**Hand-over note: powder plant visit, warehouse lifting AGV**

The customer keeps powder in racks and bins on legs. Today two people move each one with a pallet truck. They want a low driverless vehicle that drives under a rack, lifts it, carries it to a station and sets it down.

What they need:
- Payload 600 kg. The load's centre of gravity is up to 0.6 m above the rack's underside and within 50 mm of its middle.
- Racks have a flat underside 300 mm above the floor. When carried on level floor, their feet must clear it by 25 mm.
- Standard racks leave 1,150 mm square clear between the legs. The vehicle must turn on the spot under a lifted rack while the rack keeps its heading. Older racks leave only 760 mm between the legs and are driven through straight.
- At least 1.2 m/s laden, over ramps of 5 % and sills of 5 mm.
- An eight-hour shift on one charge. It recharges without help, within 2 hours.
- It stops within 15 mm of its mark. No lines or codes on the floor.
- People walk in the same aisles. ISO 3691-4 applies, and gaps that close must leave 25 mm for a finger (ISO 13854).
- At most 180 kg, because the plant's workshop lift table takes no more.
- The hall is dry, with fine powder on the floor.

Volume is 300 vehicles a year. We build handling machines. Two fitters assemble each vehicle, with hand tools and a hoist. Our toolroom cannot make injection moulds over 300 mm across.

---

**Fitting under the rack**

The rack's underside is at 300 mm. I set the lowered top at 282 and the stroke at 60, so the top rises to 342 and the feet hang 42 mm clear.

Turning under a standard rack decides the plan view. A rectangle of 1,008 x 680 mm has a diagonal of 1,216 and would hit the legs. So I round the ends on the spin circle and bevel the corners. The bumpers then sweep 1,008 mm, 71 short of the legs on each side. The sides stay flat for the older racks, at 689 mm over the side screws' heads. The rack keeps its heading because the deck turns against the body.

**Keeping the drive wheels loaded**

Two drive wheels on a common axis in the middle turn the vehicle on the spot. Four casters steady it. On a rigid frame, a 5 % ramp foot under the axle leaves 0.05 x 396 x 335 / 731 = 9 mm of air under the drive wheels.

Sprung drive wheels are the usual cure. Laden braking down the ramp takes 750 kg x (0.8 + 0.49) = 970 N. At a friction of 0.4 the springs would have to press with 2.4 kN, but the empty vehicle weighs only 1.5 kN and would stand up off its casters.

So I hinge the chassis, 100 mm ahead of the axle. The front half has the front casters and both drive wheels. The rear half rests on its own casters and on the hinge. The lift stands on both halves. Of a centred payload, raised, I estimate that 2.6 kN reaches the drive wheels. A ramp foot takes 2.9 - 0.6 = 2.3 degrees of hinge travel. The stops are at 3.

**Drive**

Each wheel has a 750 W servo motor and a coaxial 20:1 planetary reducer, whose own bearings carry the 170 mm wheel. Climbing laden takes 368 N for the slope and about 150 N for rolling, or 22 N m per wheel against 45 rated. Braking down the ramp uses 970 of the 1,060 N rated. At 150 rpm the speed is 1.33 m/s.

**A lift that the hinge cannot jam**

Four screw jacks would fit the height. But at the hinge's stop the rear supports sink 225 x sin 3° = 12 mm against the front ones, and upright guides would bind. Pivoted links follow.

I stack two parallelograms of 82 mm links, joined at the knee by two coupling links 275 mm between centres. A 30 mm crank pushes the knee. Two restraining links keep the carrier within 2.4 mm of a vertical path. With a load set on the lowered deck, they share about 6.8 kN.

Payload and moving parts weigh 6.4 kN. Near mid stroke the deck rises 1.2 mm per mm of knee travel, so the crank needs 6.4 x 1.2 x 30 = 230 N m. A 200:1 reducer gives 300. Half a turn makes the stroke in 2 s. Both ends are dead centres, so the load cannot drive the crank back. The rod's force, at most 9 kN, acts 32 mm from the reducer's face and tilts its flange by 290 N m, of 600 allowed.

Links are 15 mm S355 plate, cut and bored. Pins are hardened 42CrMo4 of 20 mm in dry composite bushes, because grease would hold the powder.

**Turntable and deck**

A sealed slewing ring with 126 teeth sits on the carrier. An 18-tooth pinion and a 400 W motor through 30:1 turn it at 85 degrees a second with 210 N m. A 1.2 m square rack of 600 kg has about 144 kg m² and reaches full speed in 1 s. The deck is 10 mm aluminium plate under a 4 mm rubber mat. A 12 mm aluminium ring raises it on the slewing ring, to leave room for a finger over the covers. A camera looks up through its middle to find the rack. It stays on the carrier, so no slip ring is needed.

**Structure and skin**

Each chassis half is a sand casting in A356-T6. At 300 a year a pattern suits it, and one casting joins caster wells, lift forks, posts and floor. An aluminium weldment would need all of these jigged, and would lose its temper at the welds. The shape gets 1.2 degrees of draft, 2.5 mm of machining stock and rounded roots. The restraining posts are loaded at every lift, so each runs into its beam with a 20 mm radius. The carrier is ductile iron, with 8 mm radii at its forks.

The covers are too large for our injection moulds. I vacuum form them from ABS with 3.5 mm walls and rout the openings. Lenses, cups and pockets are small enough to mould, at most 124 mm across against 300. The bumpers' rubber skins measure about 670, and their process is still to be settled. A guard rides on the carrier and fills the opening round the lift through the whole stroke.

**Stopping among people**

A safety lidar looks out between the front cover and the deck, and also navigates, so the floor stays bare. Its protective field is 2 m. The motors stop the vehicle in 1.33² / 1.6 + 0.15 x 1.33 = 1.31 m. Torque goes off and the spring brakes close only at rest. If a drive fails, the brakes give 2 x 50 N m / 0.085 m = 1,180 N. Laden, downhill and on worn brakes I estimate 1.6 m, still to be tested. A carried rack's front legs stand 0.17 m ahead of the lidar; with 0.1 for its tolerance and 0.15 for a foot, the field would have to reach 2.02 m. It must be lengthened for carrying.

Foam-backed contact strips lie in both bumpers. There is no rear lidar, so reversing is limited to 0.05 m/s, for docking and backing off. A carried rack's legs stand out past the rear bumper, so the controller bars reversing under load: it reverses only while the lower lift switch shows the deck down. That switch goes to the navigation controller, not to the safety controller, so one fault could lift the bar. How to make it safe has to be worked out.

**Power and cables**

A 48 V, 40 Ah pack of NMC cells stands at the rear. Most looms between the halves lie on plates on the hinge arms, and a free length from there to the front half takes up the swing. Leads to the carrier hang in loops that follow its 60 mm.

**Assembly and service**

1. Wheel gearmotors go into the front half. The rear half is lowered on and pinned.
2. Casters, wheels and electrics follow.
3. The lift gearmotor goes in, then the knee frame, pressed together on the bench, then links, carrier and slewing ring.
4. Sensors, bumpers and battery go on, then covers, then the deck on its ring.

The deck lies over most of the cover screws, so it comes off before any work inside, the battery included. I accept that to keep the skin free of hatches.

**Check against the brief**

- Payload 600 kg: lift torque met, 230 of 300 N m. Fatigue of the cast posts is to be tested.
- High load: with its centre 0.94 m up and 50 mm forward, tipping over the front casters takes 9.81 x 0.326 / 0.94 = 3.4 m/s² on the level. The brakes give 1.6. Met; that all wheels stay down is to be tested.
- Under the rack: met, 282 against 300 mm.
- Feet clear of the floor: met, 42 mm. At a ramp foot, feet 600 mm ahead still have about 28.
- Turning and older racks: met, 1,008 and 689 mm.
- Speed: met, 1.33 m/s.
- Ramps: met, 2.3 of 3 degrees.
- Sills of 5 mm: missed from a standstill, else to be tested. The rear casters ask about 1.4 kN of push, the drive wheels grip with about 0.4 x 3.3 = 1.3, and powder lowers the grip. The vehicle must roll over them at no less than 0.3 m/s, which gives 34 J against the step's 11; restarting against one has to be worked out.
- Shift: 170 W x 8 h = 1,360 Wh. The pack is charged to 95 % at most, so that it can take braking energy. Its bay is full, and in lithium iron phosphate the case would hold 30 Ah, or 48 x 30 x 0.95 = 1,368 Wh, which leaves nothing for an ageing pack. The 40 Ah of denser NMC cells, worn to 80 %, still give 48 x 40 x 0.95 x 0.8 = 1,459 Wh. They are 13 x 8 = 104 round cells of 5 Ah, 22 mm across and 70 long, in two layers of 52; the case has room for 7 x 11 = 77 in each. The 170 W is an assumption, so the shift is to be tested. The cells' fire risk is to be checked.
- Recharge: 40 Ah / 25 A = 1.6 h of 2, at full current. The current tapers as the cells fill, so the time has to be worked out from the charger's curve. Docking without help is to be tested.
- Stopping within 15 mm: to be tested.
- ISO 3691-4: not yet met. The protective field is too short for carrying, and the bar on reversing under load does not yet run through the safety controller. The rest is to be tested.
- Finger gap: 37 mm between deck and covers on level floor. At the hinge's stop the deck tilts 2.5 degrees against the front cover, and over that cover's rear edge the gap falls by 145 x sin 2.5° = 6, to about 31. With the hinge swung the other way, the deck dips over the lidar by 282 x sin 2.5° = 12, which leaves about 27 of 39. Over the rear cover's tail 328 x sin 0.5° = 3 go, which leaves 34. Met at these three places; without the 12 mm ring under the deck they would keep only 19, 15 and 22. Missed at the slit between the two covers, whose 10 mm close to about 3. A soft bellows must close it, and how that follows the hinge has to be worked out. Missed too round the guard, where about 8 mm close to 5 as it rises: a seal must keep fingers out. Between deck and rack, and under the rack's feet, no gap is left at all; a way to keep people clear there is still needed.
- Mass: about 150 kg by estimate, to be weighed.
- Hand tools and a hoist: missed at the knee frame. Its links sit on the shafts with 0.04 mm of interference, so the fitters need a press, or the frame must come ready assembled.
- Powder: the links' bushes run dry and the slewing ring is sealed, but the floor has open holes, which must be plugged or screened. To be tested.

**Open points**

The model below lacks the bellows, the guard's seal, plugs or screens for the floor's holes, and a way to restart against a sill.

- Holding up its release: all of these, a safe bar on reversing under load, a longer protective field, the closing gaps at the rack, the process for the bumpers' skins, and the fire risk of the pack.

design.py (build123d, millimetres) builds the pieces and their assembly, and ends with product, the parts list, where each made piece names the folder of its shop programs. Its other words: bodies: what moves as one, the first standing still; joins: how the copies of a body hold; joints: a tree, each at 0 in the pose drawn; stops: copies that meet at the end of a range; loops: pins that close a linkage; couples: gears, screws, belts and cables; rolls: how it runs on the floor; springs: their two ends; cables: drawn only; order: each copy with the way it comes from, and how far; show: about six seconds of the product at work; along: threaded on before the wire is fixed; carries: the load of its use; yearly: how many are made in a year; spec: the ratings, loads, sizes and flows of such a product; drives: what moves each axis; tools: tool points with their payload; unit: two parts of one bought reducer or screw; tolerances: datums, sizes and fits that matter, by piece. Part 1 of 4:

FILE: design.py
"""Latent lifting AGV, 600 kg: hinged chassis, two drive wheels, crank and knee-link lift, turning deck. The nose points to -x."""
import functools
import math

from build123d import *


# ---- Body outline
BODY_R, BODY_HALF_W = 487, 340                    # the ends lie on the spin circle
BEVEL_X, BEVEL_Y, CORNER_R = 318, 297, 40         # a corner bevel leaves the side at x and meets the end at y
CLEARANCE, BAND_TOP = 25, 70
COVER_FOOT = BAND_TOP + 0.3                       # the covers stand on their posts, clear of the band
NOSE_TOP, SHOULDER_Z, COVER_TOP = 176, 192, 231   # the lowered deck leaves 37 over the covers on a level floor, and a finger's 25 at the hinge's stops, ISO 13854
COVER_DRAFT, SHOULDER_LEAN, SHOULDER_R, EDGE_R = 2, 15, 60, 8
WALL, PANEL_T, SPLIT_GAP = 3.5, 3, 10
HUMP_X, HUMP_TOP_R, HUMP_FOOT_R, HUMP_BLEND = 105, 350, 415, 30     # the front cover rises over the lift
AXLE_Z, ARCH_R = 85, 122
SIDE_SCREW_X, SLOT_Z, BAND_SCREW_Z, SLOT = (177, 210), 81, 55, (15, 6.6)
SPOT_FACE_D, SPOT_FACE_Y = 14, BODY_HALF_W - 1.5  # the band's washers lie on cut seats, under the cast skin
EDGE_BREAK = 0.5                                  # on the cut edges of chassis and deck that a hand meets
LIDAR_X, LIDAR_POCKET, LIDAR_BASE_Z = -432, (76, 80, 4), 150
NOTCH_AT, NOTCH_D, NOTCH_Z = (-347, 322), 12, 160     # finger notch in each nose bevel
CUP_BORE, POST_SEAT_Z = 22, 104
NOSE_POSTS = [(-438, s * 131) for s in (-1, 1)]
HUMP_POSTS = [(-64, s * 211) for s in (-1, 1)]
REAR_POSTS = [(x, s * y) for x, y in ((272, 185), (386, 158)) for s in (-1, 1)]    # staggered, so that the cover slides off past them

# ---- End panels: half width at the band, half width at the top, top
FRONT_WINDOW, REAR_WINDOW = (287, 279, 161), (287, 277, 176)
PANEL_SWEEP, PANEL_LAP = 36.8, 6                  # the panels lap behind the covers
BOND = 0.1                                        # glue line
LAMP_ANGLE, LAMP_Z, LAMP = 28, 101, (116, 23, 3.5)
STOP_Z, STOP_POCKET = 143, (48, 35, 7)
CAMERA_Z, CAMERA_WINDOW = 90, (108, 40, 3.5)
CHARGE_Z, CHARGE_WINDOW = 146, (112, 48, 4)
DISPLAY_ANGLE, DISPLAY_Z, DISPLAY = -16, 148, (90, 50, 3.5)
PORT_ANGLES, PORT_D = (11, 15.5, 20, -25.5, -30), 22              # network, USB, power button, reset button, brake release key

# ---- Deck
DECK_TOP, MAT_T, DECK_T = 282, 4, 10
DECK_Z = DECK_TOP - MAT_T - DECK_T
DECK_RING = (264, 308, 12)                        # it raises the deck on the slewing ring, for the finger gap
GEAR_TOP = DECK_Z - DECK_RING[2]
DECK_HALF_L, DECK_HALF_W, DECK_BEVEL_X, DECK_CORNER = 453, 317, 290, (384, 260)
DECK_OPENING, DECK_PCD, DECK_WASHER_D, DECK_WASHER_H = 160, 288, 23, 6
DECK_CHAMFER = 1                                  # on the lower edge
LABEL_X, LABEL, LABEL_DEPTH = 345, (84, 114), 1

# ---- Drive wheel: heights run along the axle from the robot's middle
WHEEL_D, WHEEL_W, CORE_D, CAP_T = 2 * AXLE_Z, 46, 142, 4
CAP_PCD, CAP_PULL_HOLES = 113, 48
TRIM_R, TRIM_FACE, HOOD_R, TRIM_T = 119, 333, 92, 2.5
TRIM_RELIEF = 4.5                                 # the arch is so much less high than wide, as the rear cover rises and falls round it

# ---- Bumper
BUMPER_Z, BUMPER_H, BUMPER_R, BUMPER_END_X, BUMPER_EDGE_R = 46, 22, 504, 291, 3.5
BUMPER_BEND_Y, BUMPER_FLANK, BUMPER_END_Y = 305, (345, 332), 337
GROOVE_DEPTH, GROOVE_H, GROOVE_X, GROOVE_END_R = 8, 24, 301, 20       # the run-out at the groove's ends
RAIL_H, RAIL_BACK, RAIL_WALL, RAIL_HOOK, RAIL_TAIL = 23.6, 3, 1.8, 1.5, 42      # a C rail lies in the groove and runs on along the bevels
RAIL_SCREW_ANGLES, RAIL_SCREW_TAIL = (7, 21, 35), 32
# The bumper is a thin shell. A ribbon switch lies behind its face, on 16.7 of foam: it trips after 2 and gives 9 more, under about 250 N, before the walls lie folded
BARB, BUMPER_WALL, BUMPER_PLAY = 1.3, 2, 0.2      # the bumper's legs hook into the rail
STRIP_H, STRIP_T, STRIP_END_X, CHANNEL_END_Y = 12, 3, 352, 328
LEAD_WAY = 5                                      # the strip's lead passes between the two cushions, and through the middle of rail and rim
GROMMET, RAIL_LEAD_HOLE = (3, 7, 9), 7.5          # round the strip's lead, in rim and rail

# ---- Chassis castings
FLOOR_Z, SEAT_Z, RIM_T, RIB_T, STOCK, DRAFT, ROOT_R, MILL_R = 35, 37, 14, 12, 2.5, 1.2, 2.5, 8.5
SOLE = CLEARANCE - STOCK                          # the underside as cast; it is faced first, and all heights are taken from it
FLOOR_ENDS = {-1: 62, 1: 68}                      # where the front and the rear floor end
KERB_TOPS = {-1: 60, 1: 39}                       # behind the wheel arches; the front kerb ties the drive wall to the rim
BEAM_Y, BEAM_T, BEAM_TOP = 188, 40, 63            # the beams carry the restraining posts' moment to the caster wells and the axle's ribs
HAUNCH_R, LIFT_ROOT_R = 20, 10                    # from each post into its beam, and round the lift reducer's seat: both corners are loaded at every lift
DRIVE_WALL_Y, DRIVE_WALL_TOP, DRIVE_FACE_X, REDUCER_D = (264, 284), 148, (-72, 72), 90
SADDLE_D = REDUCER_D + 1                          # the saddle stands clear: one dowel in a hole of the reducer's flange locates it, and one in a level slot clocks it
CASTERS = {-1: [(-396, s * 105) for s in (-1, 1)], 1: [(335, s * 202) for s in (-1, 1)]}
WELL_R, WELL_T = {-1: 60, 1: 64}, {-1: 8, 1: 9}   # the front wells stand between the rim and the lift reducer; a caster sweeps 56
FEED_PADS, FEED_PAD_D = [(-348, s * 152) for s in (-1, 1)], 28      # the roofs of the front wells are fed through these from the beams
CASTER_H, CASTER_PLATE, CASTER_PITCH, CASTER_TRAIL, CASTER_WHEEL_D = 90, 76, 56, 20, 64
CLEAT_Y, CLEAT_Z, CLEAT_L = (319, 331), (46, 90), 52
DOWEL_DEPTH, DOWEL_PRESS = 12, 0.03               # dowel holes in the castings and the crank are reamed so much under size
# A dowel or pilot locates the slewing ring, the lift reducer and the crank, and a diamond pin clocks each. Its lands stand across the line between the two,
# so that their distance may be 0.1 off either way. Ring and reducer are ordered with pin holes of 8 H7, in position within 0.05
DIAMOND_SHANK, DIAMOND_HEAD, DIAMOND_LAND, PIN_POSITION = (8, 10), (7.96, 7), 1.5, 0.05
HOLD_DOWNS = {-1: ([(0, 150), (-348, 14)], [(0, 236), (-170, 290), (-395, 215)]),
              1: ([(88, 88), (440, 90)], [(156, 268), (295, 300)])}      # inner and outer holes on each side, for the milling fixture and to drain the floor

# ---- Lift: two stacked parallelograms, pushed at the knee by a crank
# The front pivots stand 50 ahead of the chassis hinge, so that the front casters steady the deck. All wheels stay down with 600 kg raised from 190 ahead of the middle
# to 320 behind it; centred, with its centre of gravity up to 2.2 m over the deck in a stop on the motors (1.3 m down a 5 % ramp), and up to 1.05 m on the brakes alone.
LINK_L, LINK_T, LINK_R, LINK_GAP, PIN_D, PIN_PLAY, BUSH_OD = 82, 15, 18, 1, 20, 0.04, 23
PIVOT_X, BASE_PIVOT_Z, TOP_PIVOT_Z = (-150, 125), 92, 194
LOWER_Y = 126
UPPER_Y = LOWER_Y - LINK_T - LINK_GAP
COUPLER_Y = UPPER_Y - LINK_T - LINK_GAP
FORK_W, KNEE_D, KNEE_SEAT_D = 42, 30, 24
KNEE_Z = (BASE_PIVOT_Z + TOP_PIVOT_Z) / 2
KNEE_X = [x - math.sqrt(LINK_L ** 2 - (KNEE_Z - BASE_PIVOT_Z) ** 2) for x in PIVOT_X]
CRANK_R, CRANK_T, CRANK_BORE, CRANK_PIN_D, CRANK_PCD = 30, 16, 20, 25, 63      # the crank is screwed and dowelled to the reducer's flange
ROD_L, ROD_T, ROD_SLOPE, ROD_BORES = 103, 20, 30, (41.98, 34)      # seat 42 M7 for the spherical bearing
BUSH_PRESS = 0.06                                 # wrapped bushes are sold oversize for an H7 bore
CRANK_X, CRANK_Z = KNEE_X[0] - (ROD_L - CRANK_R) * math.cos(math.radians(ROD_SLOPE)), KNEE_Z - (ROD_L - CRANK_R) * math.sin(math.radians(ROD_SLOPE))
STROKE, STAY_L, STAY_Y, STAY_POST = 60, 186, 194, (PIVOT_X[0], 187)
STAY_LUG = (STAY_POST[0] + math.sqrt(STAY_L ** 2 - (STROKE / 2) ** 2), STAY_POST[1] - STROKE / 2)
STAY_BOW, COUPLER_BOW = (121, -23), (36, 8)       # the restraining links dip under the guard; the coupling links rise over the wheel motors
LIFT_FACE_Y, LIFT_FLANGE, LIFT_REDUCER_L, LIFT_SEAT_Z, LIFT_FOOT = 32, (80, 3), 120, 48, (96, 20)
LIFT_THREAD, LIFT_COUNTERBORE = 16, (18, 11)      # the reducer's base is tapped, and screwed on from under the floor

# ---- Chassis hinge: the rear half's arms reach over the axle, so that all six wheels share the load
HINGE_X, HINGE_Y, HINGE_Z, HINGE_SWING = -100, 243, BASE_PIVOT_Z, 3      # the foot of a 5 % ramp takes 2.3 degrees
ARM_EYE_R, ARM_TOP, ARM_FOOT, ARM_PAD = 19, 178, 71, (PIVOT_X[1], 95)
ARM_EDGE = [(HINGE_X - ARM_EYE_R, 108), (-62, ARM_TOP), (60, ARM_TOP), (104, 119), (174, 119), (174, ARM_FOOT), (74, ARM_FOOT), (74, 88), (38, 140), (-40, 140), (HINGE_X + ARM_EYE_R, 96)]
ARM_FACE_Y, ARM_WALL_X, ARM_WALL_Y, ARM_WALL_TOP = HINGE_Y - LINK_T / 2, (70, 177), (215, 240), 120
ARM_DOWEL_HOLE = 8.03                             # a slip fit, which takes up the scatter of the two dowels' distance
SPRING_X, SPRING_Y, SPRING_BOSS_Z, SPRING_PLATE_T, SPRING_GAP = 122, 184, 62, 12, 12.4
SPRING_SEAT_X, SPRING_SEAT_W, SPRING_SEAT_TOP = (48, 92), 52, 88
SPRING_WIRE, SPRING_OD, SPRING_COILS, SPRING_FREE, SPRING_FITTED = 3, 37, 3.5, 58, 36

# ---- Carrier and turntable
CARRIER_TOP, CARRIER_T, CARRIER_BORE, TURN_SEAT_Z = 226, 11, 130, 213
CARRIER_ROOT_R = 8                                # round the feet of its forks, which bend the plate at every lift
MODULE, RING_TEETH, PINION_TEETH, BACKLASH = 2.5, 126, 18, 0.08
PINION_X, PINION_Z, PINION_W, PINION_BORE, PINION_KEY = MODULE * (RING_TEETH + PINION_TEETH) / 2, 230, 20, 16, (5, 10.3)
RING_BORE, RING_RACE, RING_PCD, RING_H = 200, 260, 226, 25
TURN_MOTOR_Z, ZERO_SENSOR_AT, ZERO_SENSOR_REACH, ZERO_SENSOR_L = 130, (-198, 0), 35, 50
TURN_SKEW = 4                                     # the gearmotor is swung clear of the rear lift fork

# ---- Lift guard: it rides on the carrier and fills the covers' opening over the whole stroke
GUARD_EDGE, GUARD_CORNER_R = [(226, 46), (168, 144), (66, 229), (2, 229), (-45, 174), (-210, 147), (-238, 40)], 22
GUARD_FOOT, GUARD_T, GUARD_DRAFT, GUARD_EDGE_R, GUARD_POST_L = 167, 3, 3, 7, 32
GUARD_GAP, GUARD_SWING = 4.5, {-1: 0, 1: 3}       # the rear cover stands further off, as it swings with the hinge
GUARD_TOP = CARRIER_TOP + GUARD_POST_L + GUARD_T
GUARD_POSTS = [(x, s * 125) for x in (PIVOT_X[0] - 10, PIVOT_X[1] + 10) for s in (-1, 1)]
GUARD_OPENINGS = [((0, 0), MODULE * (RING_TEETH + 2) + 6), ((PINION_X, 0), MODULE * (PINION_TEETH + 2) + 6), (ZERO_SENSOR_AT, 16)]

# ---- Motors: flange, length, spigot, bolt circle, shaft, screw
SERVO_750, SERVO_400 = (80, 150, 70, 90, 19, 6), (60, 130, 50, 70, 14, 5)
DRIVE_MOTOR_Y, REDUCER_PCD, WHEEL_FLANGE_Y, WHEEL_PCD, WHEEL_PILOT, WEB_T = 207, 104, 318, 48, 25, 8
CORE_POCKETS = (122, 76)                          # over the reducer, and for the screw heads

# ---- Electrics: length, width, height, and where each stands (x, y, turn)
BATTERY, BATTERY_X, STRAP_T, STRAP_W, STRAP_SCREW_Y = (172, 248, 172), 324, 2, 40, 141
BATTERY_PAD, PAD_SQUEEZED = (30, 220, 6), 4       # foam under the strap, squeezed by a third
DRIVER, CONTROLLER, RADIO, CONVERTER = (130, 70, 32), (130, 70, 40), (84, 54, 26), (100, 60, 24)
FUSE, CONTACTOR, BUS_BLOCK, PRECHARGE, MONITOR = (64, 24, 20), (66, 42, 50), (130, 34, 22), (60, 30, 20), (110, 40, 60)
TRAVEL_DRIVER_AT, LIFT_DRIVER_AT, TURN_DRIVER_AT = (-110, 0, 90), (219, 243, 90), (219, -243, 90)
CONTROLLER_AT, RADIO_AT, CONVERTER_AT = (-276, -248, 90), (-345, -240, 90), (186, -70, 90)
FUSE_AT, CONTACTOR_AT, BUS_BLOCK_AT, SPEAKER_AT = (186, 108, 0), (186, 48, 0), (95, 0, 90), (-345, 240)
PRECHARGE_AT, MONITOR_AT = (186, 2, 0), (335, -209, 90)      # the safety controller, which monitors the stops, stands on a caster well
ANTENNA, ANTENNA_ANGLE, ANTENNA_Z = (60, 20, 4), 10, 140     # behind the front panel, clear of the metal
TRAY_X, TRAY_Y, TRAY_T = (-325, -227), (-316, -70), 2
TRAY_SCREWS = [(-276, -78), (-300, -178), (-318, -300), (-234, -300)]
BOARD, BOARD_AT, BOARD_PITCH, BOARD_Z = (92, 82, 1.6), (-276, -128), (84, 74), BAND_TOP + 8
BOARD_SOCKETS = {"supply": (-30, -33), "controller": (-11, -33), "monitor": (18, -33), "drivers": (16, 33), "release key": (-12, 33),
                 "front lamps": (39, 4), "rear lamps": (39, -12), "radio": (-39, 14)}
LOOM_Y, LOOM_W, LOOM_H, TIE_PITCH = 267, 28, 11.6, 56      # the looms between the halves lie on a plate on each hinge arm
CAMERA_X, SHEET_T = 436, 2
# Docking presses the socket's plate onto two cast pillars, which ribs tie to the rim. The drives' peak push of 2.6 kN gives 180 MPa in the plate, 70 in the pillars and 0.9 kN on a screw
SOCKET_PLATE, SOCKET_LEDGE = (144, 94, 5), 72     # width, height, thickness; the ledge on which it stands
PILLAR, PILLAR_X, PILLAR_Y, PILLAR_TOP = (23, 32, 4), 424, 60, 120
TAP_PITCH = {3: 0.5, 4: 0.7, 5: 0.8, 6: 1, 8: 1.25, 10: 1.5, 12: 1.75}
FREE_HOLE = {3: 3.4, 4: 4.5, 5: 5.5, 6: 6.6, 8: 9, 10: 11}

UP = (Align.CENTER, Align.CENTER, Align.MIN)
DOWN = (Align.CENTER, Align.CENTER, Align.MAX)
SIDES = (-1, 1)
TURN = {-1: Rot(0, 0, 180), 1: Location()}


def sin(degrees):
    return math.sin(math.radians(degrees))


def cos(degrees):
    return math.cos(math.radians(degrees))


def tan(degrees):
    return math.tan(math.radians(degrees))


def ring(pcd, count, start=0, at=(0, 0)):
    """The points of a bolt circle."""
    return [(at[0] + pcd / 2 * cos(start + k * 360 / count), at[1] + pcd / 2 * sin(start + k * 360 / count)) for k in range(count)]


def grid(dx, dy, at=(0, 0)):
    """The corners of a rectangle, or two points if one side is 0."""
    return sorted({(at[0] + i * dx / 2, at[1] + j * dy / 2) for i in SIDES for j in SIDES})


DECK_SCREWS, DECK_BLANKS = ring(DECK_PCD, 8), grid(480, 384)
CAP_SCREWS, CAP_JACK_HOLES = ring(CAP_PCD, 12), ring(CAP_PCD, 4, -15)


def rounds(points, d, z0, z1, mode=Mode.ADD, plane=Plane.XY):
    """Cylinders from z0 to z1 at points of a plane, in the piece being built."""
    with Locations(*[plane.location * Pos(x, y, min(z0, z1)) for x, y in points]):
        Cylinder(d / 2, abs(z1 - z0), align=UP, mode=mode)


def holes(points, d, z0, z1, plane=Plane.XY):
    rounds(points, d, z0, z1, Mode.SUBTRACT, plane)


def tapped(points, m, mouth, end, plane=Plane.XY):
    """Blind threads from mouth to end, with the tap's drill three pitches further."""
    holes(points, m, mouth, end, plane)
    holes(points, round(m - TAP_PITCH[m], 1), end, end + math.copysign(3 * TAP_PITCH[m], end - mouth), plane)


def block(x, y, z, radius=0, mode=Mode.ADD, plane=Plane.XY, taper=0):
    """A block between pairs of limits; its upright edges take the radius, and it tapers from z[0] to z[1]."""
    with BuildSketch(plane.offset(z[0])) as outline:
        with Locations((sum(x) / 2, sum(y) / 2)):
            size = abs(x[1] - x[0]), abs(y[1] - y[0])
            RectangleRounded(*size, radius) if radius else Rectangle(*size)
    extrude(outline.sketch, abs(z[1] - z[0]), dir=plane.z_dir * (1 if z[1] > z[0] else -1), taper=taper, mode=mode)


def span(middle, size):
    return middle - size / 2, middle + size / 2


def turned(profile, mode=Mode.ADD):
    """Revolves (radius, z) corners about z, in the piece being built."""
    with BuildSketch(Plane.XZ) as section:
        Polygon(*profile, align=None)
    revolve(section.sketch, Axis.Z, mode=mode)


CENTRE = [(0, 0)]
ACROSS = Plane.XZ                                 # points are (x, z); heights run along -y


def facing(angle):
    """An upright plane through the robot's middle that looks outward at that angle from +x."""
    return Plane((0, 0, 0), x_dir=(-sin(angle), cos(angle), 0), z_dir=(cos(angle), sin(angle), 0))


# ======================================================================== Skin
def bevelled_outline(apex, half_width, bevel_x, corner, radius):
    with BuildSketch() as outline:
        with BuildLine():
            for s in SIDES:
                cx, cy = s * corner[0], s * corner[1]
                ThreePointArc((cx, -cy), (s * apex, 0), (cx, cy))
                Polyline((cx, cy), (s * bevel_x, s * half_width), (-s * bevel_x, s * half_width), (-cx, cy))
        make_face()
        fillet(outline.vertices(), radius)
    return outline.sketch


@functools.cache
def plan(inset=0, z=0):
    """The body's outline at the band's top edge, set in by inset and laid at height z."""
    with BuildSketch(Plane.XY.offset(z)) as outline:
        add(bevelled_outline(BODY_R, BODY_HALF_W, BEVEL_X, (math.sqrt(BODY_R ** 2 - BEVEL_Y ** 2), BEVEL_Y), CORNER_R))
        if inset:
            offset(amount=-inset)
    return outline.sketch


def lean(z):
    """How far the cover's wall has leaned in at height z."""
    return (z - BAND_TOP) * tan(COVER_DRAFT)


@functools.cache
def skin(nose, inset=0, foot=BAND_TOP - 10):
    """The covers' outer body, or with an inset the room under them; with nose, the top is lowered ahead of the hump."""
    crease = SHOULDER_Z - inset * tan((SHOULDER_LEAN + COVER_DRAFT) / 2)
    with BuildPart() as body:
        extrude(plan(inset + lean(foot), foot), crease - foot, taper=COVER_DRAFT)
        extrude(body.faces().sort_by(Axis.Z)[-1], COVER_TOP + 10 - crease, taper=SHOULDER_LEAN)
        fillet(body.edges().filter_by_position(Axis.Z, crease - 0.1, crease + 0.1), SHOULDER_R - inset)
        walls = body.part
        top, low, sky, far = COVER_TOP - inset, NOSE_TOP - inset, COVER_TOP + 30, 2 * BODY_R
        back = inset * math.tan(math.atan2(top - low, HUMP_FOOT_R - HUMP_TOP_R) / 2)
        with BuildSketch(Plane.XZ.shift_origin((HUMP_X, 0, 0))) as air:
            step = [(HUMP_TOP_R - back, top), (HUMP_FOOT_R - back, low), (far, low)] if nose else [(far, top)]
            Polygon((0, top), *step, (far, sky), (0, sky), align=None)
            if nose:
                for (r, _), radius in zip(step, (HUMP_BLEND - inset, HUMP_BLEND + inset)):
                    fillet(air.vertices().filter_by_position(Axis.X, r - 0.1, r + 0.1), radius)
        revolve(air.sketch, Axis((HUMP_X, 0, 0), (0, 0, 1)), mode=Mode.SUBTRACT)
        block((60, far) if nose else (-far, -60), (-far, far), (0, sky), mode=Mode.SUBTRACT)
        upper = [f for f in body.faces() if f.bounding_box().min.Z > low - 1 and f.bounding_box().size.Y > 2 * BEVEL_Y + 20]
        rim = {e for f in upper for e in f.edges() if walls.shell().distance_to(e @ 0.5) < 0.01}
        fillet(rim, EDGE_R - inset)
    return body.part


def window_outline(window):
    """The opening for an end panel, in (y, z)."""
    foot, head, top = window
    below = foot + (foot - head) * 10 / (top - BAND_TOP)
    with BuildSketch() as outline:
        Polygon((-below, BAND_TOP - 10), (below, BAND_TOP - 10), (head, top), (-head, top), align=None)
        fillet(outline.vertices().group_by(Axis.Y)[-1], 9)
    return outline.sketch


def side_cut(s, z):
    """Arch and slots are cut square to the far wall, on which the cover lies"""
    return Plane((0, s * BODY_HALF_W, z), x_dir=(-s, 0, 0), z_dir=(0, s * cos(COVER_DRAFT), -sin(COVER_DRAFT)))


def mirrored_outline(half, radius, inset=0, z=0):
    """An outline from its corners on one side, set in by inset and laid at height z."""
    with BuildSketch(Plane.XY.offset(z)) as outline:
        Polygon(*half, *[(x, -y) for x, y in half[::-1]], align=None)
        fillet(outline.vertices(), radius)
        if inset:
            offset(amount=-inset)
    return outline.sketch


def guard_outline(inset=0, z=0):
    return mirrored_outline(GUARD_EDGE, GUARD_CORNER_R, inset, z)


def guard_opening(end):
    return Pos(GUARD_SWING[end], 0, 0) * guard_outline(-GUARD_GAP, SHOULDER_Z)


def cover(end, window, posts):
    """The formed shell of one end (-1 front, 1 rear) with the openings that both covers have."""
    with BuildPart() as shell:
        add(skin(end < 0))
        add(skin(end < 0, WALL, BAND_TOP - 20), mode=Mode.SUBTRACT)
        block((end * SPLIT_GAP / 2, end * 600), (-400, 400), (COVER_FOOT, DECK_TOP), mode=Mode.INTERSECT)
        extrude(guard_opening(end), DECK_TOP - SHOULDER_Z, mode=Mode.SUBTRACT)
        holes(posts, CUP_BORE, NOSE_TOP - 10, DECK_TOP)
        extrude(Plane.YZ.offset(end * 350) * window_outline(window), end * 200, mode=Mode.SUBTRACT)
        for s in SIDES:
            holes(CENTRE, 2 * ARCH_R, -40, 10, side_cut(s, AXLE_Z))
            with BuildSketch(side_cut(s, SLOT_Z)):
                with Locations(*[(-s * end * x, 0) for x in SIDE_SCREW_X]):
                    SlotOverall(*SLOT)
            extrude(amount=10, both=True, mode=Mode.SUBTRACT)
    return shell.part


def make_front_cover():
    with BuildPart() as piece:
        add(cover(-1, FRONT_WINDOW, NOSE_POSTS + HUMP_POSTS))
        block(span(LIDAR_X, LIDAR_POCKET[0]), span(0, LIDAR_POCKET[1]), (NOSE_TOP - 8, DECK_TOP), LIDAR_POCKET[2], Mode.SUBTRACT)
        holes([(NOTCH_AT[0], s * NOTCH_AT[1]) for s in SIDES], NOTCH_D, NOTCH_Z, DECK_TOP)
    return piece.part


def make_rear_cover():
    with BuildPart() as piece:
        add(cover(1, REAR_WINDOW, REAR_POSTS))
    return piece.part


def deck_outline():
    return bevelled_outline(DECK_HALF_L, DECK_HALF_W, DECK_BEVEL_X, DECK_CORNER, CORNER_R)


def make_deck():
    with BuildPart() as piece:
        extrude(deck_outline(), DECK_T)
        chamfer(piece.edges().group_by(Axis.Z)[0], DECK_CHAMFER)
        holes(CENTRE, DECK_OPENING, 0, DECK_T)
        holes(DECK_SCREWS, 9, 0, DECK_T)
        holes(DECK_BLANKS, 8, 0, DECK_T)          # M8 for lifting eyes or a top module
        holes(DECK_SCREWS + DECK_BLANKS, DECK_WASHER_D + 0.5, DECK_T + MAT_T - DECK_WASHER_H, DECK_T)
        holes([ZERO_SENSOR_AT], 6, 0, DECK_T)     # M6 for the zero target
        block(span(LABEL_X, LABEL[0] - 8), span(0, LABEL[1] - 8), (DECK_T - LABEL_DEPTH, DECK_T), 5.5, Mode.SUBTRACT)
        under, *_, top = piece.faces().filter_by(Plane.XY).sort_by(Axis.Z)
        chamfer(top.edges() + under.inner_wires().edges(), EDGE_BREAK)
    return piece.part


def make_deck_ring():
    with BuildPart() as piece:
        add(tube(*DECK_RING, EDGE_BREAK))
        holes(DECK_SCREWS, 9, 0, DECK_RING[2])
    return piece.part


def make_deck_mat():
    with BuildPart() as piece:
        extrude(deck_outline(), MAT_T)
        holes(CENTRE, DECK_OPENING, 0, MAT_T)
        holes(DECK_SCREWS + DECK_BLANKS, DECK_WASHER_D + 0.5, 0, MAT_T)
        block(span(LABEL_X, LABEL[0]), span(0, LABEL[1]), (0, MAT_T), 1, Mode.SUBTRACT)
    return piece.part


def make_deck_label():
    with BuildPart() as piece:
        block(span(0, LABEL[0] - 12), span(0, LABEL[1] - 12), (0, LABEL_DEPTH), 4)
    return piece.part


def make_deck_washer():
    r, seat = DECK_WASHER_D / 2, 9                # seat for ISO 10642 M8
    with BuildPart() as piece:
        turned([(4.5, 0), (r, 0), (r, DECK_WASHER_H - 0.5), (r - 0.5, DECK_WASHER_H), (seat, DECK_WASHER_H), (4.5, DECK_WASHER_H - seat + 4.5)])
    return piece.part


# ---- End panels and what sits in them, drawn facing +x
PANEL_FACE = WALL + BOND
PANEL_BACK = PANEL_FACE + PANEL_T
RECESS_LEAN, INSERT_T, STOP_FLOOR_R = 19, 2.5, 451
SHUT_OFF, MOULD_R = 3, 1.3                        # draft where the mould's halves shut on each other, and the radius of moulded inside corners


@functools.cache
def drum(inset, slope=COVER_DRAFT):
    """The cone of the body's ends, set in by inset at the band."""
    with BuildPart() as cone:
        low, high = -30, 140
        turned([(0, BAND_TOP + low), *[(BODY_R - inset - h * tan(slope), BAND_TOP + h) for h in (low, high)], (0, BAND_TOP + high)])
    return cone.part.rotate(Axis.Z, 90)


def prism(size, z, grow=0, angle=0, reach=(BODY_R + 10, 440), taper=0):
    """A window's outline (width, height, corner radius) run inward through the panel."""
    with BuildPart() as bar:
        block(span(0, size[0] + 2 * grow), span(z, size[1] + 2 * grow), reach, max(size[2] + grow, 1), plane=facing(angle), taper=taper)
    return bar.part


def layer(solid, outer, inner):
    """What a solid has between two cones."""
    with BuildPart() as slab:
        add(solid)
        add(outer, mode=Mode.INTERSECT)
        add(inner, mode=Mode.SUBTRACT)
    return slab.part


CAMERA_CUT = ((CAMERA_WINDOW[0], CAMERA_WINDOW[1] + 10, CAMERA_WINDOW[2]), CAMERA_Z - 5)      # it runs out through the panel's lower edge
FRONT_CUTS = [(*CAMERA_CUT, 0), (LAMP, LAMP_Z, -LAMP_ANGLE), (LAMP, LAMP_Z, LAMP_ANGLE), (STOP_POCKET, STOP_Z, LAMP_ANGLE)]
REAR_CUTS = FRONT_CUTS + [(CHARGE_WINDOW, CHARGE_Z, 0), (DISPLAY, DISPLAY_Z, DISPLAY_ANGLE)]


def on_panel(angle, z):
    """The place on the panel's face at that angle, with z along its outward normal."""
    return Rot(0, 0, angle) * Pos(BODY_R - PANEL_FACE - lean(z), 0, z) * Rot(0, 90 - COVER_DRAFT, 0)


def panel(window, cuts):
    top = window[2] + PANEL_LAP
    with BuildPart() as sheet:
        with BuildSketch(facing(-90 - PANEL_SWEEP)):
            Polygon(*[(BODY_R - inset - lean(z), z) for inset, z in ((PANEL_BACK, COVER_FOOT), (PANEL_FACE, COVER_FOOT), (PANEL_FACE, top), (PANEL_BACK, top))], align=None)
        revolve(axis=Axis.Z, revolution_arc=2 * PANEL_SWEEP)
        for size, z, angle in cuts:
            add(prism(size, z, angle=angle), mode=Mode.SUBTRACT)
    return sheet.part


def make_front_panel():
    return panel(FRONT_WINDOW, FRONT_CUTS)


def make_rear_panel():
    with BuildPart() as piece:
        add(panel(REAR_WINDOW, REAR_CUTS))
        for angle in PORT_ANGLES:
            holes(CENTRE, PORT_D + 0.3, -10, 5, Plane(on_panel(angle, STOP_Z)))
    return piece.part


def make_lamp_lens():
    with BuildPart() as piece:
        add(layer(prism(LAMP, LAMP_Z, 4), drum(PANEL_BACK + BOND), drum(PANEL_BACK + 2)))
        add(layer(prism(LAMP, LAMP_Z, -0.4, reach=(470, 490), taper=1), drum(PANEL_FACE), drum(PANEL_BACK + 1)))
        add(layer(prism(LAMP, LAMP_Z, -2.4, reach=(470, 490), taper=1), drum(PANEL_FACE + INSERT_T), drum(12)), mode=Mode.SUBTRACT)
        add(layer(Pos(BODY_R, 0, LAMP_Z) * Box(40, LAMP[0] + 2, 1.2, mode=Mode.PRIVATE), drum(0), drum(PANEL_FACE + 0.6)), mode=Mode.SUBTRACT)      # parts the two strips
    return piece.part


def window_hollow():
    """The room behind the camera window's slanted floor"""
    return prism(*CAMERA_CUT, 0.6, reach=(462, 490), taper=SHUT_OFF)


def make_camera_window():
    """The slanted recess in each panel, of plastic that passes the depth camera's infrared."""
    size, z = CAMERA_CUT
    floor, back = drum(0, RECESS_LEAN), drum(INSERT_T, RECESS_LEAN)
    with BuildPart() as piece:
        add(layer(prism(size, z, 7), drum(PANEL_BACK + BOND), drum(PANEL_BACK + 2)))
        add(layer(prism(size, z, 2.5, taper=1), drum(PANEL_BACK + 1), drum(16)))
        add(prism(size, z, -0.4, taper=1), mode=Mode.SUBTRACT)
        add(layer(window_hollow(), back, drum(80)), mode=Mode.SUBTRACT)
        add(layer(prism(size, z, -0.2, reach=(462, 490), taper=1), floor, back))
        block((400, 500), (-100, 100), (0, COVER_FOOT), mode=Mode.SUBTRACT)
    return piece.part


def make_stop_pocket():
    with BuildPart() as piece:
        add(layer(prism(STOP_POCKET, STOP_Z, 6), drum(PANEL_BACK + BOND), drum(PANEL_BACK + 2)))
        add(layer(prism(STOP_POCKET, STOP_Z, 2.4, reach=(BODY_R, STOP_FLOOR_R - 2), taper=1.5), drum(PANEL_BACK + 1), drum(80)))
        add(prism(STOP_POCKET, STOP_Z, 0.4, reach=(BODY_R, STOP_FLOOR_R), taper=1.5), mode=Mode.SUBTRACT)
        back, floor = piece.faces().filter_by(Plane.YZ).sort_by(Axis.X)
        fillet(back.edges(), MOULD_R + 2)
        fillet(floor.edges(), MOULD_R)
        flange = piece.faces().filter_by(lambda face: face.inner_wires()).sort_by(Axis.X)[0]
        fillet(flange.inner_wires()[0].edges(), MOULD_R)
        holes([(0, STOP_Z)], PORT_D + 0.3, STOP_FLOOR_R - 3, STOP_FLOOR_R + 1, facing(0))      # 22 mm panel hole, IEC 60947-5-1
    return piece.part


CUP_H, CUP_FLOOR = 13.5, 2.5


def make_screw_cup():
    r = CUP_BORE / 2
    with BuildPart() as piece:
        turned([(3, 0), (r + 2.2, 0), (r + 2.5, CUP_H - 2.5), (r + 6.5, CUP_H - 2.5), (r + 6.5, CUP_H), (r, CUP_H), (r - 0.3, CUP_FLOOR), (3, CUP_FLOOR)])
        for z, which, radius in ((0, -1, MOULD_R + CUP_FLOOR), (CUP_FLOOR, -1, MOULD_R), (CUP_H - 2.5, 0, MOULD_R)):
            fillet(piece.edges().filter_by(GeomType.CIRCLE).filter_by_position(Axis.Z, z - 0.1, z + 0.1).sort_by(SortBy.RADIUS)[which], radius)
    return piece.part


def cleat_profile():
    """(y, z): it hooks over the chassis rim and backs the cover's wall"""
    wall = BODY_HALF_W - WALL - BOND
    return [(CLEAT_Y[0], CLEAT_Z[0]), (CLEAT_Y[1], CLEAT_Z[0]), (CLEAT_Y[1], BAND_TOP), (wall, BAND_TOP), (wall - lean(CLEAT_Z[1]), CLEAT_Z[1]), (CLEAT_Y[0], CLEAT_Z[1])]


SIDE_PAIR = grid(SIDE_SCREW_X[1] - SIDE_SCREW_X[0], 0)
BAND_FACE = Plane((0, SPOT_FACE_Y, BAND_SCREW_Z), x_dir=(1, 0, 0), z_dir=(0, 1, 0))
COVER_FACE = Plane((0, BODY_HALF_W - lean(SLOT_Z), SLOT_Z), x_dir=(1, 0, 0), z_dir=(0, cos(COVER_DRAFT), sin(COVER_DRAFT)))


def make_cover_cleat():
    with BuildPart() as piece:
        with BuildSketch(Plane.YZ):
            Polygon(*cleat_profile(), align=None)
        extrude(amount=CLEAT_L / 2, both=True)
        for face in (BAND_FACE, COVER_FACE):
            holes(SIDE_PAIR, 6, -30, 0, face)
    return piece.part


def groove_floor(play=0):
    """All that lies behind the floor of the bumper's groove."""
    inset = GROOVE_DEPTH - play
    with BuildPart() as behind:
        block((0, GROOVE_X), span(0, 2 * BODY_HALF_W + 20), (0, AXLE_Z))
        holes(grid(0, 2 * (BODY_HALF_W - inset + GROOVE_END_R), (GROOVE_X, 0)), 2 * GROOVE_END_R, 0, AXLE_Z)
        extrude(plan(inset), AXLE_Z)
    return behind.part


BEVEL_ANGLE = math.degrees(math.atan2(math.sqrt(BODY_R ** 2 - BEVEL_Y ** 2) - BEVEL_X, BODY_HALF_W - BEVEL_Y))
CORNER_SWEEP = math.degrees(math.acos((BEVEL_X * cos(BEVEL_ANGLE) + BODY_HALF_W * sin(BEVEL_ANGLE) - CORNER_R) / (BODY_R - CORNER_R)))
END_SWEEP, GROOVE_R, GROOVE_CORNER_R = BEVEL_ANGLE - CORNER_SWEEP, BODY_R - GROOVE_DEPTH, CORNER_R - GROOVE_DEPTH
RAIL_MOUTH, STRIP_INSET = RAIL_H / 2 - RAIL_WALL - RAIL_HOOK, BUMPER_WALL + BOND


def on_end(angle):
    """The groove's floor at that angle, looking outward."""
    return Plane(facing(angle).location * Pos(0, BUMPER_Z, GROOVE_R))


def on_bevel(s, along):
    """The groove's floor so far along that side's bevel, looking outward."""
    corner = on_end(s * END_SWEEP).offset(-GROOVE_CORNER_R).origin
    return Plane(Pos(corner) * facing(s * BEVEL_ANGLE).location * Pos(s * along, 0, GROOVE_CORNER_R))


RAIL_SCREWS = [on_end(s * angle) for s in SIDES for angle in RAIL_SCREW_ANGLES] + [on_bevel(s, RAIL_SCREW_TAIL) for s in SIDES]


def both_halves(half):
    return half + [(out, -up) for out, up in half[::-1]]


def along_groove(profile, tail=RAIL_TAIL):
    """A profile (out from the groove's floor, up from its middle) run round the end and both corners."""
    with BuildPart() as bar:
        with BuildLine() as path:
            ThreePointArc(*[on_end(angle).origin for angle in (-END_SWEEP, 0, END_SWEEP)])
            for s in SIDES:
                start = on_end(s * END_SWEEP)
                TangentArc(start.origin, on_bevel(s, 0).origin, tangent=start.x_dir * s)
                Line(on_bevel(s, 0).origin, on_bevel(s, tail).origin)
        end = on_bevel(-1, tail)
        with BuildSketch(Plane(end.origin, x_dir=end.z_dir, z_dir=-end.x_dir)) as section:
            Polygon(*profile, align=None)
        sweep(section.sketch, path.wire())
    return bar.part


def rail_profile():
    top, inner, hook = RAIL_H / 2, RAIL_H / 2 - RAIL_WALL, GROOVE_DEPTH - RAIL_HOOK
    return both_halves([(0, top), (GROOVE_DEPTH, top), (GROOVE_DEPTH, RAIL_MOUTH), (hook, RAIL_MOUTH), (hook, inner), (RAIL_BACK, inner)])


def make_bumper_rail():
    with BuildPart() as piece:
        add(along_groove(rail_profile()))
        with Locations(*[seat.offset(RAIL_BACK) for seat in RAIL_SCREWS]):
            CounterSinkHole(FREE_HOLE[3] / 2, 3.4, RAIL_BACK + 1, 90)
        holes(CENTRE, RAIL_LEAD_HOLE, -1, RAIL_BACK + 1, on_end(0))
    return piece.part


def bumper_outline(inset=0):
    """The bumper's face from above, at half height, set in by inset."""
    bend = (math.sqrt(BUMPER_R ** 2 - BUMPER_BEND_Y ** 2), BUMPER_BEND_Y)
    flank = [bend, BUMPER_FLANK, (BUMPER_END_X - 5, BUMPER_END_Y)]
    with BuildSketch(Plane.XY.offset(BUMPER_Z)) as outline:
        with BuildLine():
            ThreePointArc((bend[0], -bend[1]), (BUMPER_R, 0), bend)
            Polyline(*flank, *[(x, -y) for x, y in flank[::-1]])
        make_face()
        fillet(outline.vertices().filter_by_position(Axis.X, BUMPER_END_X, BUMPER_R), 70)
        if inset:
            offset(amount=-inset)
    return outline.sketch


def make_contact_strip():
    with BuildPart() as piece:
        extrude(bumper_outline(STRIP_INSET), STRIP_H / 2, both=True)
        extrude(bumper_outline(STRIP_INSET + STRIP_T), STRIP_H, both=True, mode=Mode.SUBTRACT)
        block((STRIP_END_X, 600), (-400, 400), (0, BAND_TOP), mode=Mode.INTERSECT)
    return piece.part


def make_bumper_cushion():
    """It fills one half of a bumper between the rail's back and the strip."""
    with BuildPart() as piece:
        extrude(bumper_outline(STRIP_INSET + STRIP_T + BOND), STRIP_H / 2, both=True)
        extrude(plan(GROOVE_DEPTH - RAIL_BACK - BOND), BAND_TOP, mode=Mode.SUBTRACT)
        block((STRIP_END_X, 600), (LEAD_WAY / 2, 400), (0, BAND_TOP), mode=Mode.INTERSECT)
    return piece.part


def rail_room():
    """What is taken from the bumper's back round its two barbed legs"""
    neck, catch, shoulder, tip = RAIL_MOUTH - BUMPER_PLAY, GROOVE_DEPTH - RAIL_HOOK - 0.05, GROOVE_DEPTH + BUMPER_PLAY, RAIL_BACK + 1
    half = [(-1, GROOVE_H / 2), (shoulder, GROOVE_H / 2), (shoulder, neck), (catch, neck), (catch, neck + BARB), (catch - 0.5, neck + BARB), (tip, neck)]
    return along_groove(both_halves(half), RAIL_TAIL + 1)


def bumper_room():
    """The hollow behind the bumper's face, and the channel between its legs"""
    with BuildPart() as room:
        extrude(bumper_outline(BUMPER_WALL), BUMPER_H / 2 - BUMPER_WALL, both=True)
        fillet(room.edges().filter_by(Plane.XY).filter_by_position(Axis.X, BUMPER_END_X, BUMPER_R), BUMPER_EDGE_R - BUMPER_WALL)
        extrude(plan(-BUMPER_PLAY - BUMPER_WALL), BAND_TOP, mode=Mode.SUBTRACT)
        extrude(bumper_outline(BUMPER_WALL), RAIL_MOUTH - BUMPER_PLAY - BUMPER_WALL, both=True)
        block((0, 600), span(0, 2 * CHANNEL_END_Y), (0, BAND_TOP), mode=Mode.INTERSECT)
    return room.part


def make_bumper():
    with BuildPart() as piece:
        extrude(bumper_outline(), BUMPER_H / 2, both=True)
        fillet(piece.edges().filter_by(Plane.XY).filter_by_position(Axis.X, BUMPER_END_X, BUMPER_R + 1), BUMPER_EDGE_R)
        block((0, BUMPER_END_X), (-400, 400), (0, BAND_TOP), mode=Mode.SUBTRACT)
        add(groove_floor(BOND), mode=Mode.SUBTRACT)
        add(rail_room(), mode=Mode.SUBTRACT)
        add(bumper_room(), mode=Mode.SUBTRACT)
    return piece.part


# ======================================================================== Drive wheel: z runs outward along the axle, y up
TRIM_SCREWS, REDUCER_SCREWS = grid(110, 0, (0, 43)), ring(REDUCER_PCD, 10, 180)[:6]
REDUCER_DOWELS = ring(REDUCER_PCD, 10, 198)[:5:4]                                 # they carry the wheel's load
DOWEL_SLOT = (7, 6.02)                                                            # in the reducer's flange; slot and hole are 6 F7
WHEEL_SCREWS = ring(WHEEL_PCD, 6, 30)
WHEEL_BACK, CORE_FACE, TRIM_HOLE = BODY_HALF_W - WHEEL_W, BODY_HALF_W - CAP_T, 126


def hood(offset, reach):
    """All that lies outboard of the arch's visible face, grown by offset."""
    back, face = DRIVE_WALL_Y[1] + TRIM_T - offset, TRIM_FACE - offset
    wall = [(HOOD_R + offset - (TRIM_FACE - z) * tan(3), z) for z in (back, face)]
    with BuildPart() as solid:
        with BuildSketch(Plane.XZ) as section:
            Polygon((0, back), *wall, (reach, face), (reach, TRIM_FACE + 10), (0, TRIM_FACE + 10), align=None)
            for (r, _), radius in zip(wall, (4 + offset, 6 - offset)):
                fillet(section.vertices().filter_by_position(Axis.X, r - 0.01, r + 0.01), radius)
        revolve(axis=Axis.Z)
    return solid.part


def make_wheel_arch():
    with BuildPart() as piece:
        add(hood(TRIM_T, TRIM_R + 2))
        add(hood(0, TRIM_R + 5), mode=Mode.SUBTRACT)
        for at in grid(0, 2 * TRIM_RELIEF):
            rounds([at], 2 * TRIM_R, 0, 400, Mode.INTERSECT)
        block((-200, 200), (-200, CLEARANCE - AXLE_Z), (0, 400), mode=Mode.SUBTRACT)
        holes(CENTRE, TRIM_HOLE, 0, WHEEL_BACK)
        holes(TRIM_SCREWS, FREE_HOLE[4], 0, WHEEL_BACK)
    return piece.part


def make_wheel_core():
    inner, outer, pilot, web = CORE_POCKETS[0] / 2, CORE_POCKETS[1] / 2, WHEEL_PILOT / 2, WHEEL_FLANGE_Y + WEB_T
    with BuildPart() as piece:
        turned([(inner, WHEEL_BACK), (CORE_D / 2, WHEEL_BACK), (CORE_D / 2, CORE_FACE), (outer, CORE_FACE), (outer, web), (pilot, web),
                (pilot, WHEEL_FLANGE_Y + 0.5), (pilot + 0.5, WHEEL_FLANGE_Y), (inner, WHEEL_FLANGE_Y)])
        holes(WHEEL_SCREWS, FREE_HOLE[8], WHEEL_FLANGE_Y, web)
        tapped(CAP_SCREWS, 4, CORE_FACE, CORE_FACE - 10)
    return piece.part


def make_tread():
    with BuildPart() as piece:
        rounds(CENTRE, WHEEL_D, WHEEL_BACK, BODY_HALF_W)
        fillet(piece.edges().filter_by(GeomType.CIRCLE), 2.5)
        holes(CENTRE, CORE_D, WHEEL_BACK, BODY_HALF_W)
    return piece.part


def make_wheel_cap():
    with BuildPart() as piece:
        rounds(CENTRE, CORE_D - 0.6, 0, CAP_T)
        holes(CAP_JACK_HOLES, 4.2, 0, CAP_T)
        holes(grid(CAP_PULL_HOLES, 0), 7, 0, CAP_T)
        with Locations(*[(x, y, CAP_T) for x, y in CAP_SCREWS]):
            CounterSinkHole(FREE_HOLE[4] / 2, 4.5, counter_sink_angle=90)
    return piece.part


# ======================================================================== Chassis
def footprint(size, at):
    """The x and y limits of a unit's seat."""
    length, width = size[1::-1] if at[2] else size[:2]
    return span(at[0], length + 6), span(at[1], width + 6)


def feet(size, at=(0, 0, 0)):
    """A unit's two fixing holes."""
    return ring(size[0] - 9, 2, at[2], at)


LIFT_SCREWS = [(CRANK_X + s * 36, LIFT_FACE_Y + y) for s in SIDES for y in (15, 55, 95)]
LIFT_DOWELS = [(x, y + 20) for x, y in LIFT_SCREWS[::3]]      # the dowel, which backs the screws against the rod's thrust, and the diamond pin
SPRING_PLATE_SCREWS, CABLE_PLATE_SCREWS = grid(22, 30, (sum(SPRING_SEAT_X) / 2, 0)), grid(88, 0, (0, HINGE_Y))
ARM_SCREWS, ARM_DOWELS = grid(72, 24, ARM_PAD), grid(44, 0, ARM_PAD)
SENSOR_WALL_Y, SENSOR_PITCH, LIDAR_BACK_X, FOOT_HOLE = -44, 26, LIDAR_X + 32, 14
SENSOR_SCREWS = grid(SENSOR_PITCH, 0, (CRANK_X, SENSOR_WALL_Y + FOOT_HOLE))
UNITS = {-1: [(DRIVER, TRAVEL_DRIVER_AT), (RADIO, RADIO_AT)],
         1: [(DRIVER, LIFT_DRIVER_AT), (DRIVER, TURN_DRIVER_AT), (CONVERTER, CONVERTER_AT), (FUSE, FUSE_AT), (CONTACTOR, CONTACTOR_AT), (BUS_BLOCK, BUS_BLOCK_AT),
             (PRECHARGE, PRECHARGE_AT)]}
LIFT_SEAT = (span(CRANK_X, LIFT_FOOT[0] + 1), (LIFT_FACE_Y - 0.5, LIFT_FACE_Y + 110.5), LIFT_SEAT_Z)

SEATS = {-1: [(*footprint(DRIVER, TRAVEL_DRIVER_AT), SEAT_Z), (*footprint(RADIO, RADIO_AT), SEAT_Z), (*footprint((66, 66), (*SPEAKER_AT, 0)), SEAT_Z), LIFT_SEAT,
              (span(CRANK_X, 82), (SENSOR_WALL_Y - 3, SENSOR_WALL_Y + 27), SEAT_Z), ((-CAMERA_X - 3, LIDAR_BACK_X + 30), (-28, 28), SEAT_Z)],
         1: [(*footprint(DRIVER, LIFT_DRIVER_AT), SEAT_Z), (*footprint(DRIVER, TURN_DRIVER_AT), SEAT_Z), (*footprint(BUS_BLOCK, BUS_BLOCK_AT), SEAT_Z),
             (span(FUSE_AT[0], 72), (-124, 124), SEAT_Z), (span(BATTERY_X, BATTERY[0] + 1), span(0, BATTERY[1] + 1), SEAT_Z)]}
BEAMS = {s: ((STAY_POST[0], s * BEAM_Y), (-292, s * (BEAM_Y - 8))) for s in SIDES}
RIBS = {-1: [((x, -270), (x, 270), 78) for x in (-55, 52)] + [((-335, 76), (-335, 140), LIFT_SEAT_Z + 1.5)] + [r for s in SIDES for r in (
            ((-66, s * BEAM_Y), (STAY_POST[0], s * (BEAM_Y + 4)), 77, 30), (*BEAMS[s], BEAM_TOP, BEAM_T),
            ((-296, s * (BEAM_Y - 8)), (-346, s * 150), 61, 30), ((STAY_POST[0], s * 200), (HINGE_X, s * HINGE_Y), 66, 20),
            ((HINGE_X - 12, s * 266), (-60, s * 266), 67, 16), ((HINGE_X - 8, s * HINGE_Y), (-145, s * 329), 58), ((PIVOT_X[0], s * LOWER_Y), (PIVOT_X[0], s * BEAM_Y), 70, 24))],
        1: [((128, -275), (128, 275), 62)] + [r for s in SIDES for r in (
            ((128, s * 275), (148, s * 329), 62), ((128, s * 140), (128, s * 212), SPRING_BOSS_Z + STOCK, 48),
            ((140, s * 143), (285, s * 155), 72, 14), ((394, s * 237), (402, s * 244), 62), ((PILLAR_X, s * PILLAR_Y), (466, s * (PILLAR_Y + 14)), 62))]}


def rooted(outline, places, top, root=FLOOR_Z, radius=ROOT_R):
    """Grows an outline from a cast face at these places, with draft and a fillet round its foot."""
    way = math.copysign(1, top - root)
    foot = root - way * 0.1
    with BuildPart() as lump:
        extrude(outline, abs(top - foot), dir=(0, 0, way), taper=DRAFT)
        extrude(Face(outline.wire().offset_2d(radius + 0.2)), 1, dir=(0, 0, -way))
        fillet(lump.faces().filter_by(Plane.XY).sort_by(Axis.Z)[1].inner_wires()[0].edges(), radius)
    with Locations(*[Pos(0, 0, foot) * place for place in places]):
        add(lump.part)


def rib(a, b, top, width=RIB_T):
    with BuildSketch() as outline:
        SlotCenterToCenter(math.dist(a, b), width, rotation=math.degrees(math.atan2(b[1] - a[1], b[0] - a[0])))
    rooted(outline.sketch, [Pos((a[0] + b[0]) / 2, (a[1] + b[1]) / 2)], top)


def bosses(points, d, top):
    with BuildSketch() as outline:
        Circle(d / 2)
    rooted(outline.sketch, [Pos(*at) for at in points], top)


def lumps(size, places, top, radius=ROOT_R):
    with BuildSketch() as outline:
        RectangleRounded(*size)
    rooted(outline.sketch, places, top, radius=radius)


def fork_block(x, y, pivot, root, radius=ROOT_R):
    """The cast lump of a fork, FORK_W square at its pin."""
    size = FORK_W + 2 * abs(pivot - root) * tan(DRAFT)
    with BuildSketch() as outline:
        RectangleRounded(size, size, 6)
    rooted(outline.sketch, [Pos(x, y)], pivot + math.copysign(FORK_W / 2, pivot - root), root, radius)


def haunch(s):
    """Blends a restraining post into the top of its beam, over the beam's width."""
    with BuildPart() as flanks:
        rib(*BEAMS[s], BEAM_TOP + HAUNCH_R, BEAM_T)
    with BuildPart() as blend:
        fork_block(STAY_POST[0], s * STAY_Y, STAY_POST[1], BEAM_TOP, HAUNCH_R)
        add(flanks.part, mode=Mode.INTERSECT)
    add(blend.part)


def fork_slot(x, y, pivot, way):
    """x and y limits and floor of the slot that takes a link; way: 1 if it opens upward."""
    return span(x, FORK_W + 22), span(y, LINK_T + LINK_GAP), pivot - way * (LINK_R + (5 if way > 0 else 2))


FORKS = {-1: [(x, s * y, z) for x, y, z in ((PIVOT_X[0], LOWER_Y, BASE_PIVOT_Z), (HINGE_X, HINGE_Y, HINGE_Z), (STAY_POST[0], STAY_Y, STAY_POST[1])) for s in SIDES],
         1: [(PIVOT_X[1], s * LOWER_Y, BASE_PIVOT_Z) for s in SIDES]}
POSTS = {-1: NOSE_POSTS + HUMP_POSTS, 1: REAR_POSTS}
POST_BOSSES = {-1: HUMP_POSTS, 1: REAR_POSTS}     # the nose posts stand on the caster wells
CLEAT_X = sum(SIDE_SCREW_X) / 2
TOOLING_HOLES = [(STAY_POST[0], STAY_Y, z, FORK_W + 4) for z in (118, 145)] + [(78, SPRING_Y, 50, SPRING_SEAT_W)]


def hold_downs(end, rows=(0, 1)):
    return [(x, s * y) for row in rows for x, y in HOLD_DOWNS[end][row] for s in SIDES]


def well(end, at):
    """The room in which a caster swivels."""
    depth = CASTER_H - STOCK - SOLE
    with BuildPart() as room:
        with Locations((*at, SOLE)):
            Cone(WELL_R[end], WELL_R[end] - depth * tan(DRAFT), depth, align=UP)
        fillet(room.edges().sort_by(Axis.Z)[-1], 4)
    return room.part


@functools.cache
def chassis_casting(end, cored=True):
    """One half as it leaves the sand (-1 front, 1 rear)."""
    top, rise = BAND_TOP + STOCK, BAND_TOP - SOLE
    with BuildPart() as room:
        extrude(plan(RIM_T), top + 1 - FLOOR_Z, taper=1.5)
        fillet(room.edges().group_by(Axis.Z)[-1], 4)
    with BuildPart() as casting:
        extrude(plan(-rise * tan(DRAFT), SOLE), top - SOLE, taper=DRAFT)
        add(Pos(0, 0, top + 1) * Rot(180, 0, 0) * room.part, mode=Mode.SUBTRACT)
        block((FLOOR_ENDS[end], end * 600), (-400, 400), (SOLE, 100), mode=Mode.INTERSECT, taper=DRAFT)
        for s in SIDES:
            edge = DRIVE_WALL_Y[1] - 4
            holes([(0, AXLE_Z)], 2 * ARCH_R, -s * (BODY_HALF_W - RIM_T - 4), -s * 400, ACROSS)
            holes([(0, AXLE_Z)], 2 * (HOOD_R + TRIM_T + 6), -s * edge, -s * 400, ACROSS)      # the floor closes up to the wheel arch
            block((FLOOR_ENDS[end], end * 120), (s * (edge - RIB_T), s * (edge + 1)), (SOLE, KERB_TOPS[end]), taper=DRAFT)
            if end < 0:
                block((-64, 64), (s * DRIVE_WALL_Y[0], s * (DRIVE_WALL_Y[1] + 2 * STOCK)), (SOLE, DRIVE_WALL_TOP), 4, taper=DRAFT)
                block(SPRING_SEAT_X, span(s * SPRING_Y, SPRING_SEAT_W), (SOLE, SPRING_SEAT_TOP + STOCK), 4, taper=DRAFT)
            else:
                block((SPRING_SEAT_X[0], SPRING_SEAT_X[1] + 7), span(s * SPRING_Y, SPRING_SEAT_W + 8), (FLOOR_Z + 1, SOLE), 4, Mode.SUBTRACT, taper=DRAFT)
                block(ARM_WALL_X, (s * ARM_WALL_Y[0], s * ARM_WALL_Y[1]), (FLOOR_Z - 2, ARM_WALL_TOP), 4, taper=DRAFT)
        if end < 0:
            saddle(SADDLE_D - 2 * STOCK, DRAFT)
            bosses(TRAY_SCREWS, 20, top)
            bosses(FEED_PADS, FEED_PAD_D, POST_SEAT_Z + STOCK)
            lumps((28, 84, 3), [Rot(0, 0, math.degrees(math.atan2(y, x))) * Pos(BODY_R - RIM_T - 10, 0) for x, y in CASTERS[end]], BAND_TOP - 1)      # webs from the wells to the rim
        else:
            lumps(PILLAR, [Pos(PILLAR_X, s * PILLAR_Y) for s in SIDES], PILLAR_TOP)
        for sizes in RIBS[end]:
            rib(*sizes)
        for x, y, z in SEATS[end]:
            across, along, corner = (x[0] - 6, x[1] + 6), (y[0] - 6, y[1] + 6), 10
            if (x, y, z) == LIFT_SEAT:
                lumps((across[1] - across[0], along[1] - along[0], corner), [Pos(sum(x) / 2, sum(y) / 2)], z + STOCK, LIFT_ROOT_R)
            else:
                block(across, along, (FLOOR_Z - 2, z + STOCK), corner, taper=DRAFT)
        for x, y, z in FORKS[end]:
            fork_block(x, y, z, FLOOR_Z)
        for s in SIDES * (end < 0):
            haunch(s)
        bosses(CASTERS[end], 2 * (WELL_R[end] + WELL_T[end]), POST_SEAT_Z + STOCK)
        bosses(POST_BOSSES[end], 24, POST_SEAT_Z + STOCK)
        for at in CASTERS[end] * cored:
            add(well(end, at), mode=Mode.SUBTRACT)
    return casting.part


def saddle(d, draft=0):
    """Cuts the open saddles through which the wheel reducers pass."""
    rise = DRIVE_WALL_TOP + 5 - AXLE_Z
    with BuildSketch(ACROSS) as outline:
        with Locations((0, AXLE_Z)):
            Circle(d / 2)
            Polygon((-d / 2, 0), (d / 2, 0), (d / 2 + rise * tan(draft), rise), (-d / 2 - rise * tan(draft), rise), align=None)
    for s in SIDES:
        extrude(Pos(0, s * sum(DRIVE_WALL_Y) / 2, 0) * outline.sketch, 20, both=True, mode=Mode.SUBTRACT)


def faced(end):
    """The patches that are milled from above, besides rim, seats and slots: x limits, y limits, height."""
    size = 2 * (WELL_R[end] + WELL_T[end] + 7)
    patches = [(span(x, size), span(y, size), POST_SEAT_Z) for x, y in CASTERS[end]] + [(span(x, 26), span(y, 26), POST_SEAT_Z) for x, y in POST_BOSSES[end]]
    for s in SIDES:
        patches.append((span(sum(SPRING_SEAT_X) / 2, 72), span(s * SPRING_Y, 60), SPRING_SEAT_TOP) if end < 0 else (span(SPRING_X, 38), span(s * SPRING_Y, 38), SPRING_BOSS_Z))
        patches.append((span(end * CLEAT_X, CLEAT_L + 20), span(s * (CLEAT_Y[1] - 2), 26), BAND_TOP))
    return patches + [(span(end * (BODY_R - RIM_T), 30), span(0, CAMERA_WINDOW[0] + 22), BAND_TOP)]


def band_face(end, s):
    """The floor of the band's spot faces at a cover cleat."""
    return Plane(Pos(end * CLEAT_X, 0, 0) * Rot(0, 0, 90 - 90 * s) * BAND_FACE.location)


def cleat_pockets(end):
    return [(span(end * CLEAT_X, CLEAT_L + 20), span(s * (CLEAT_Y[1] - 8.6), 17.2), CLEAT_Z[0] - 2) for s in SIDES]
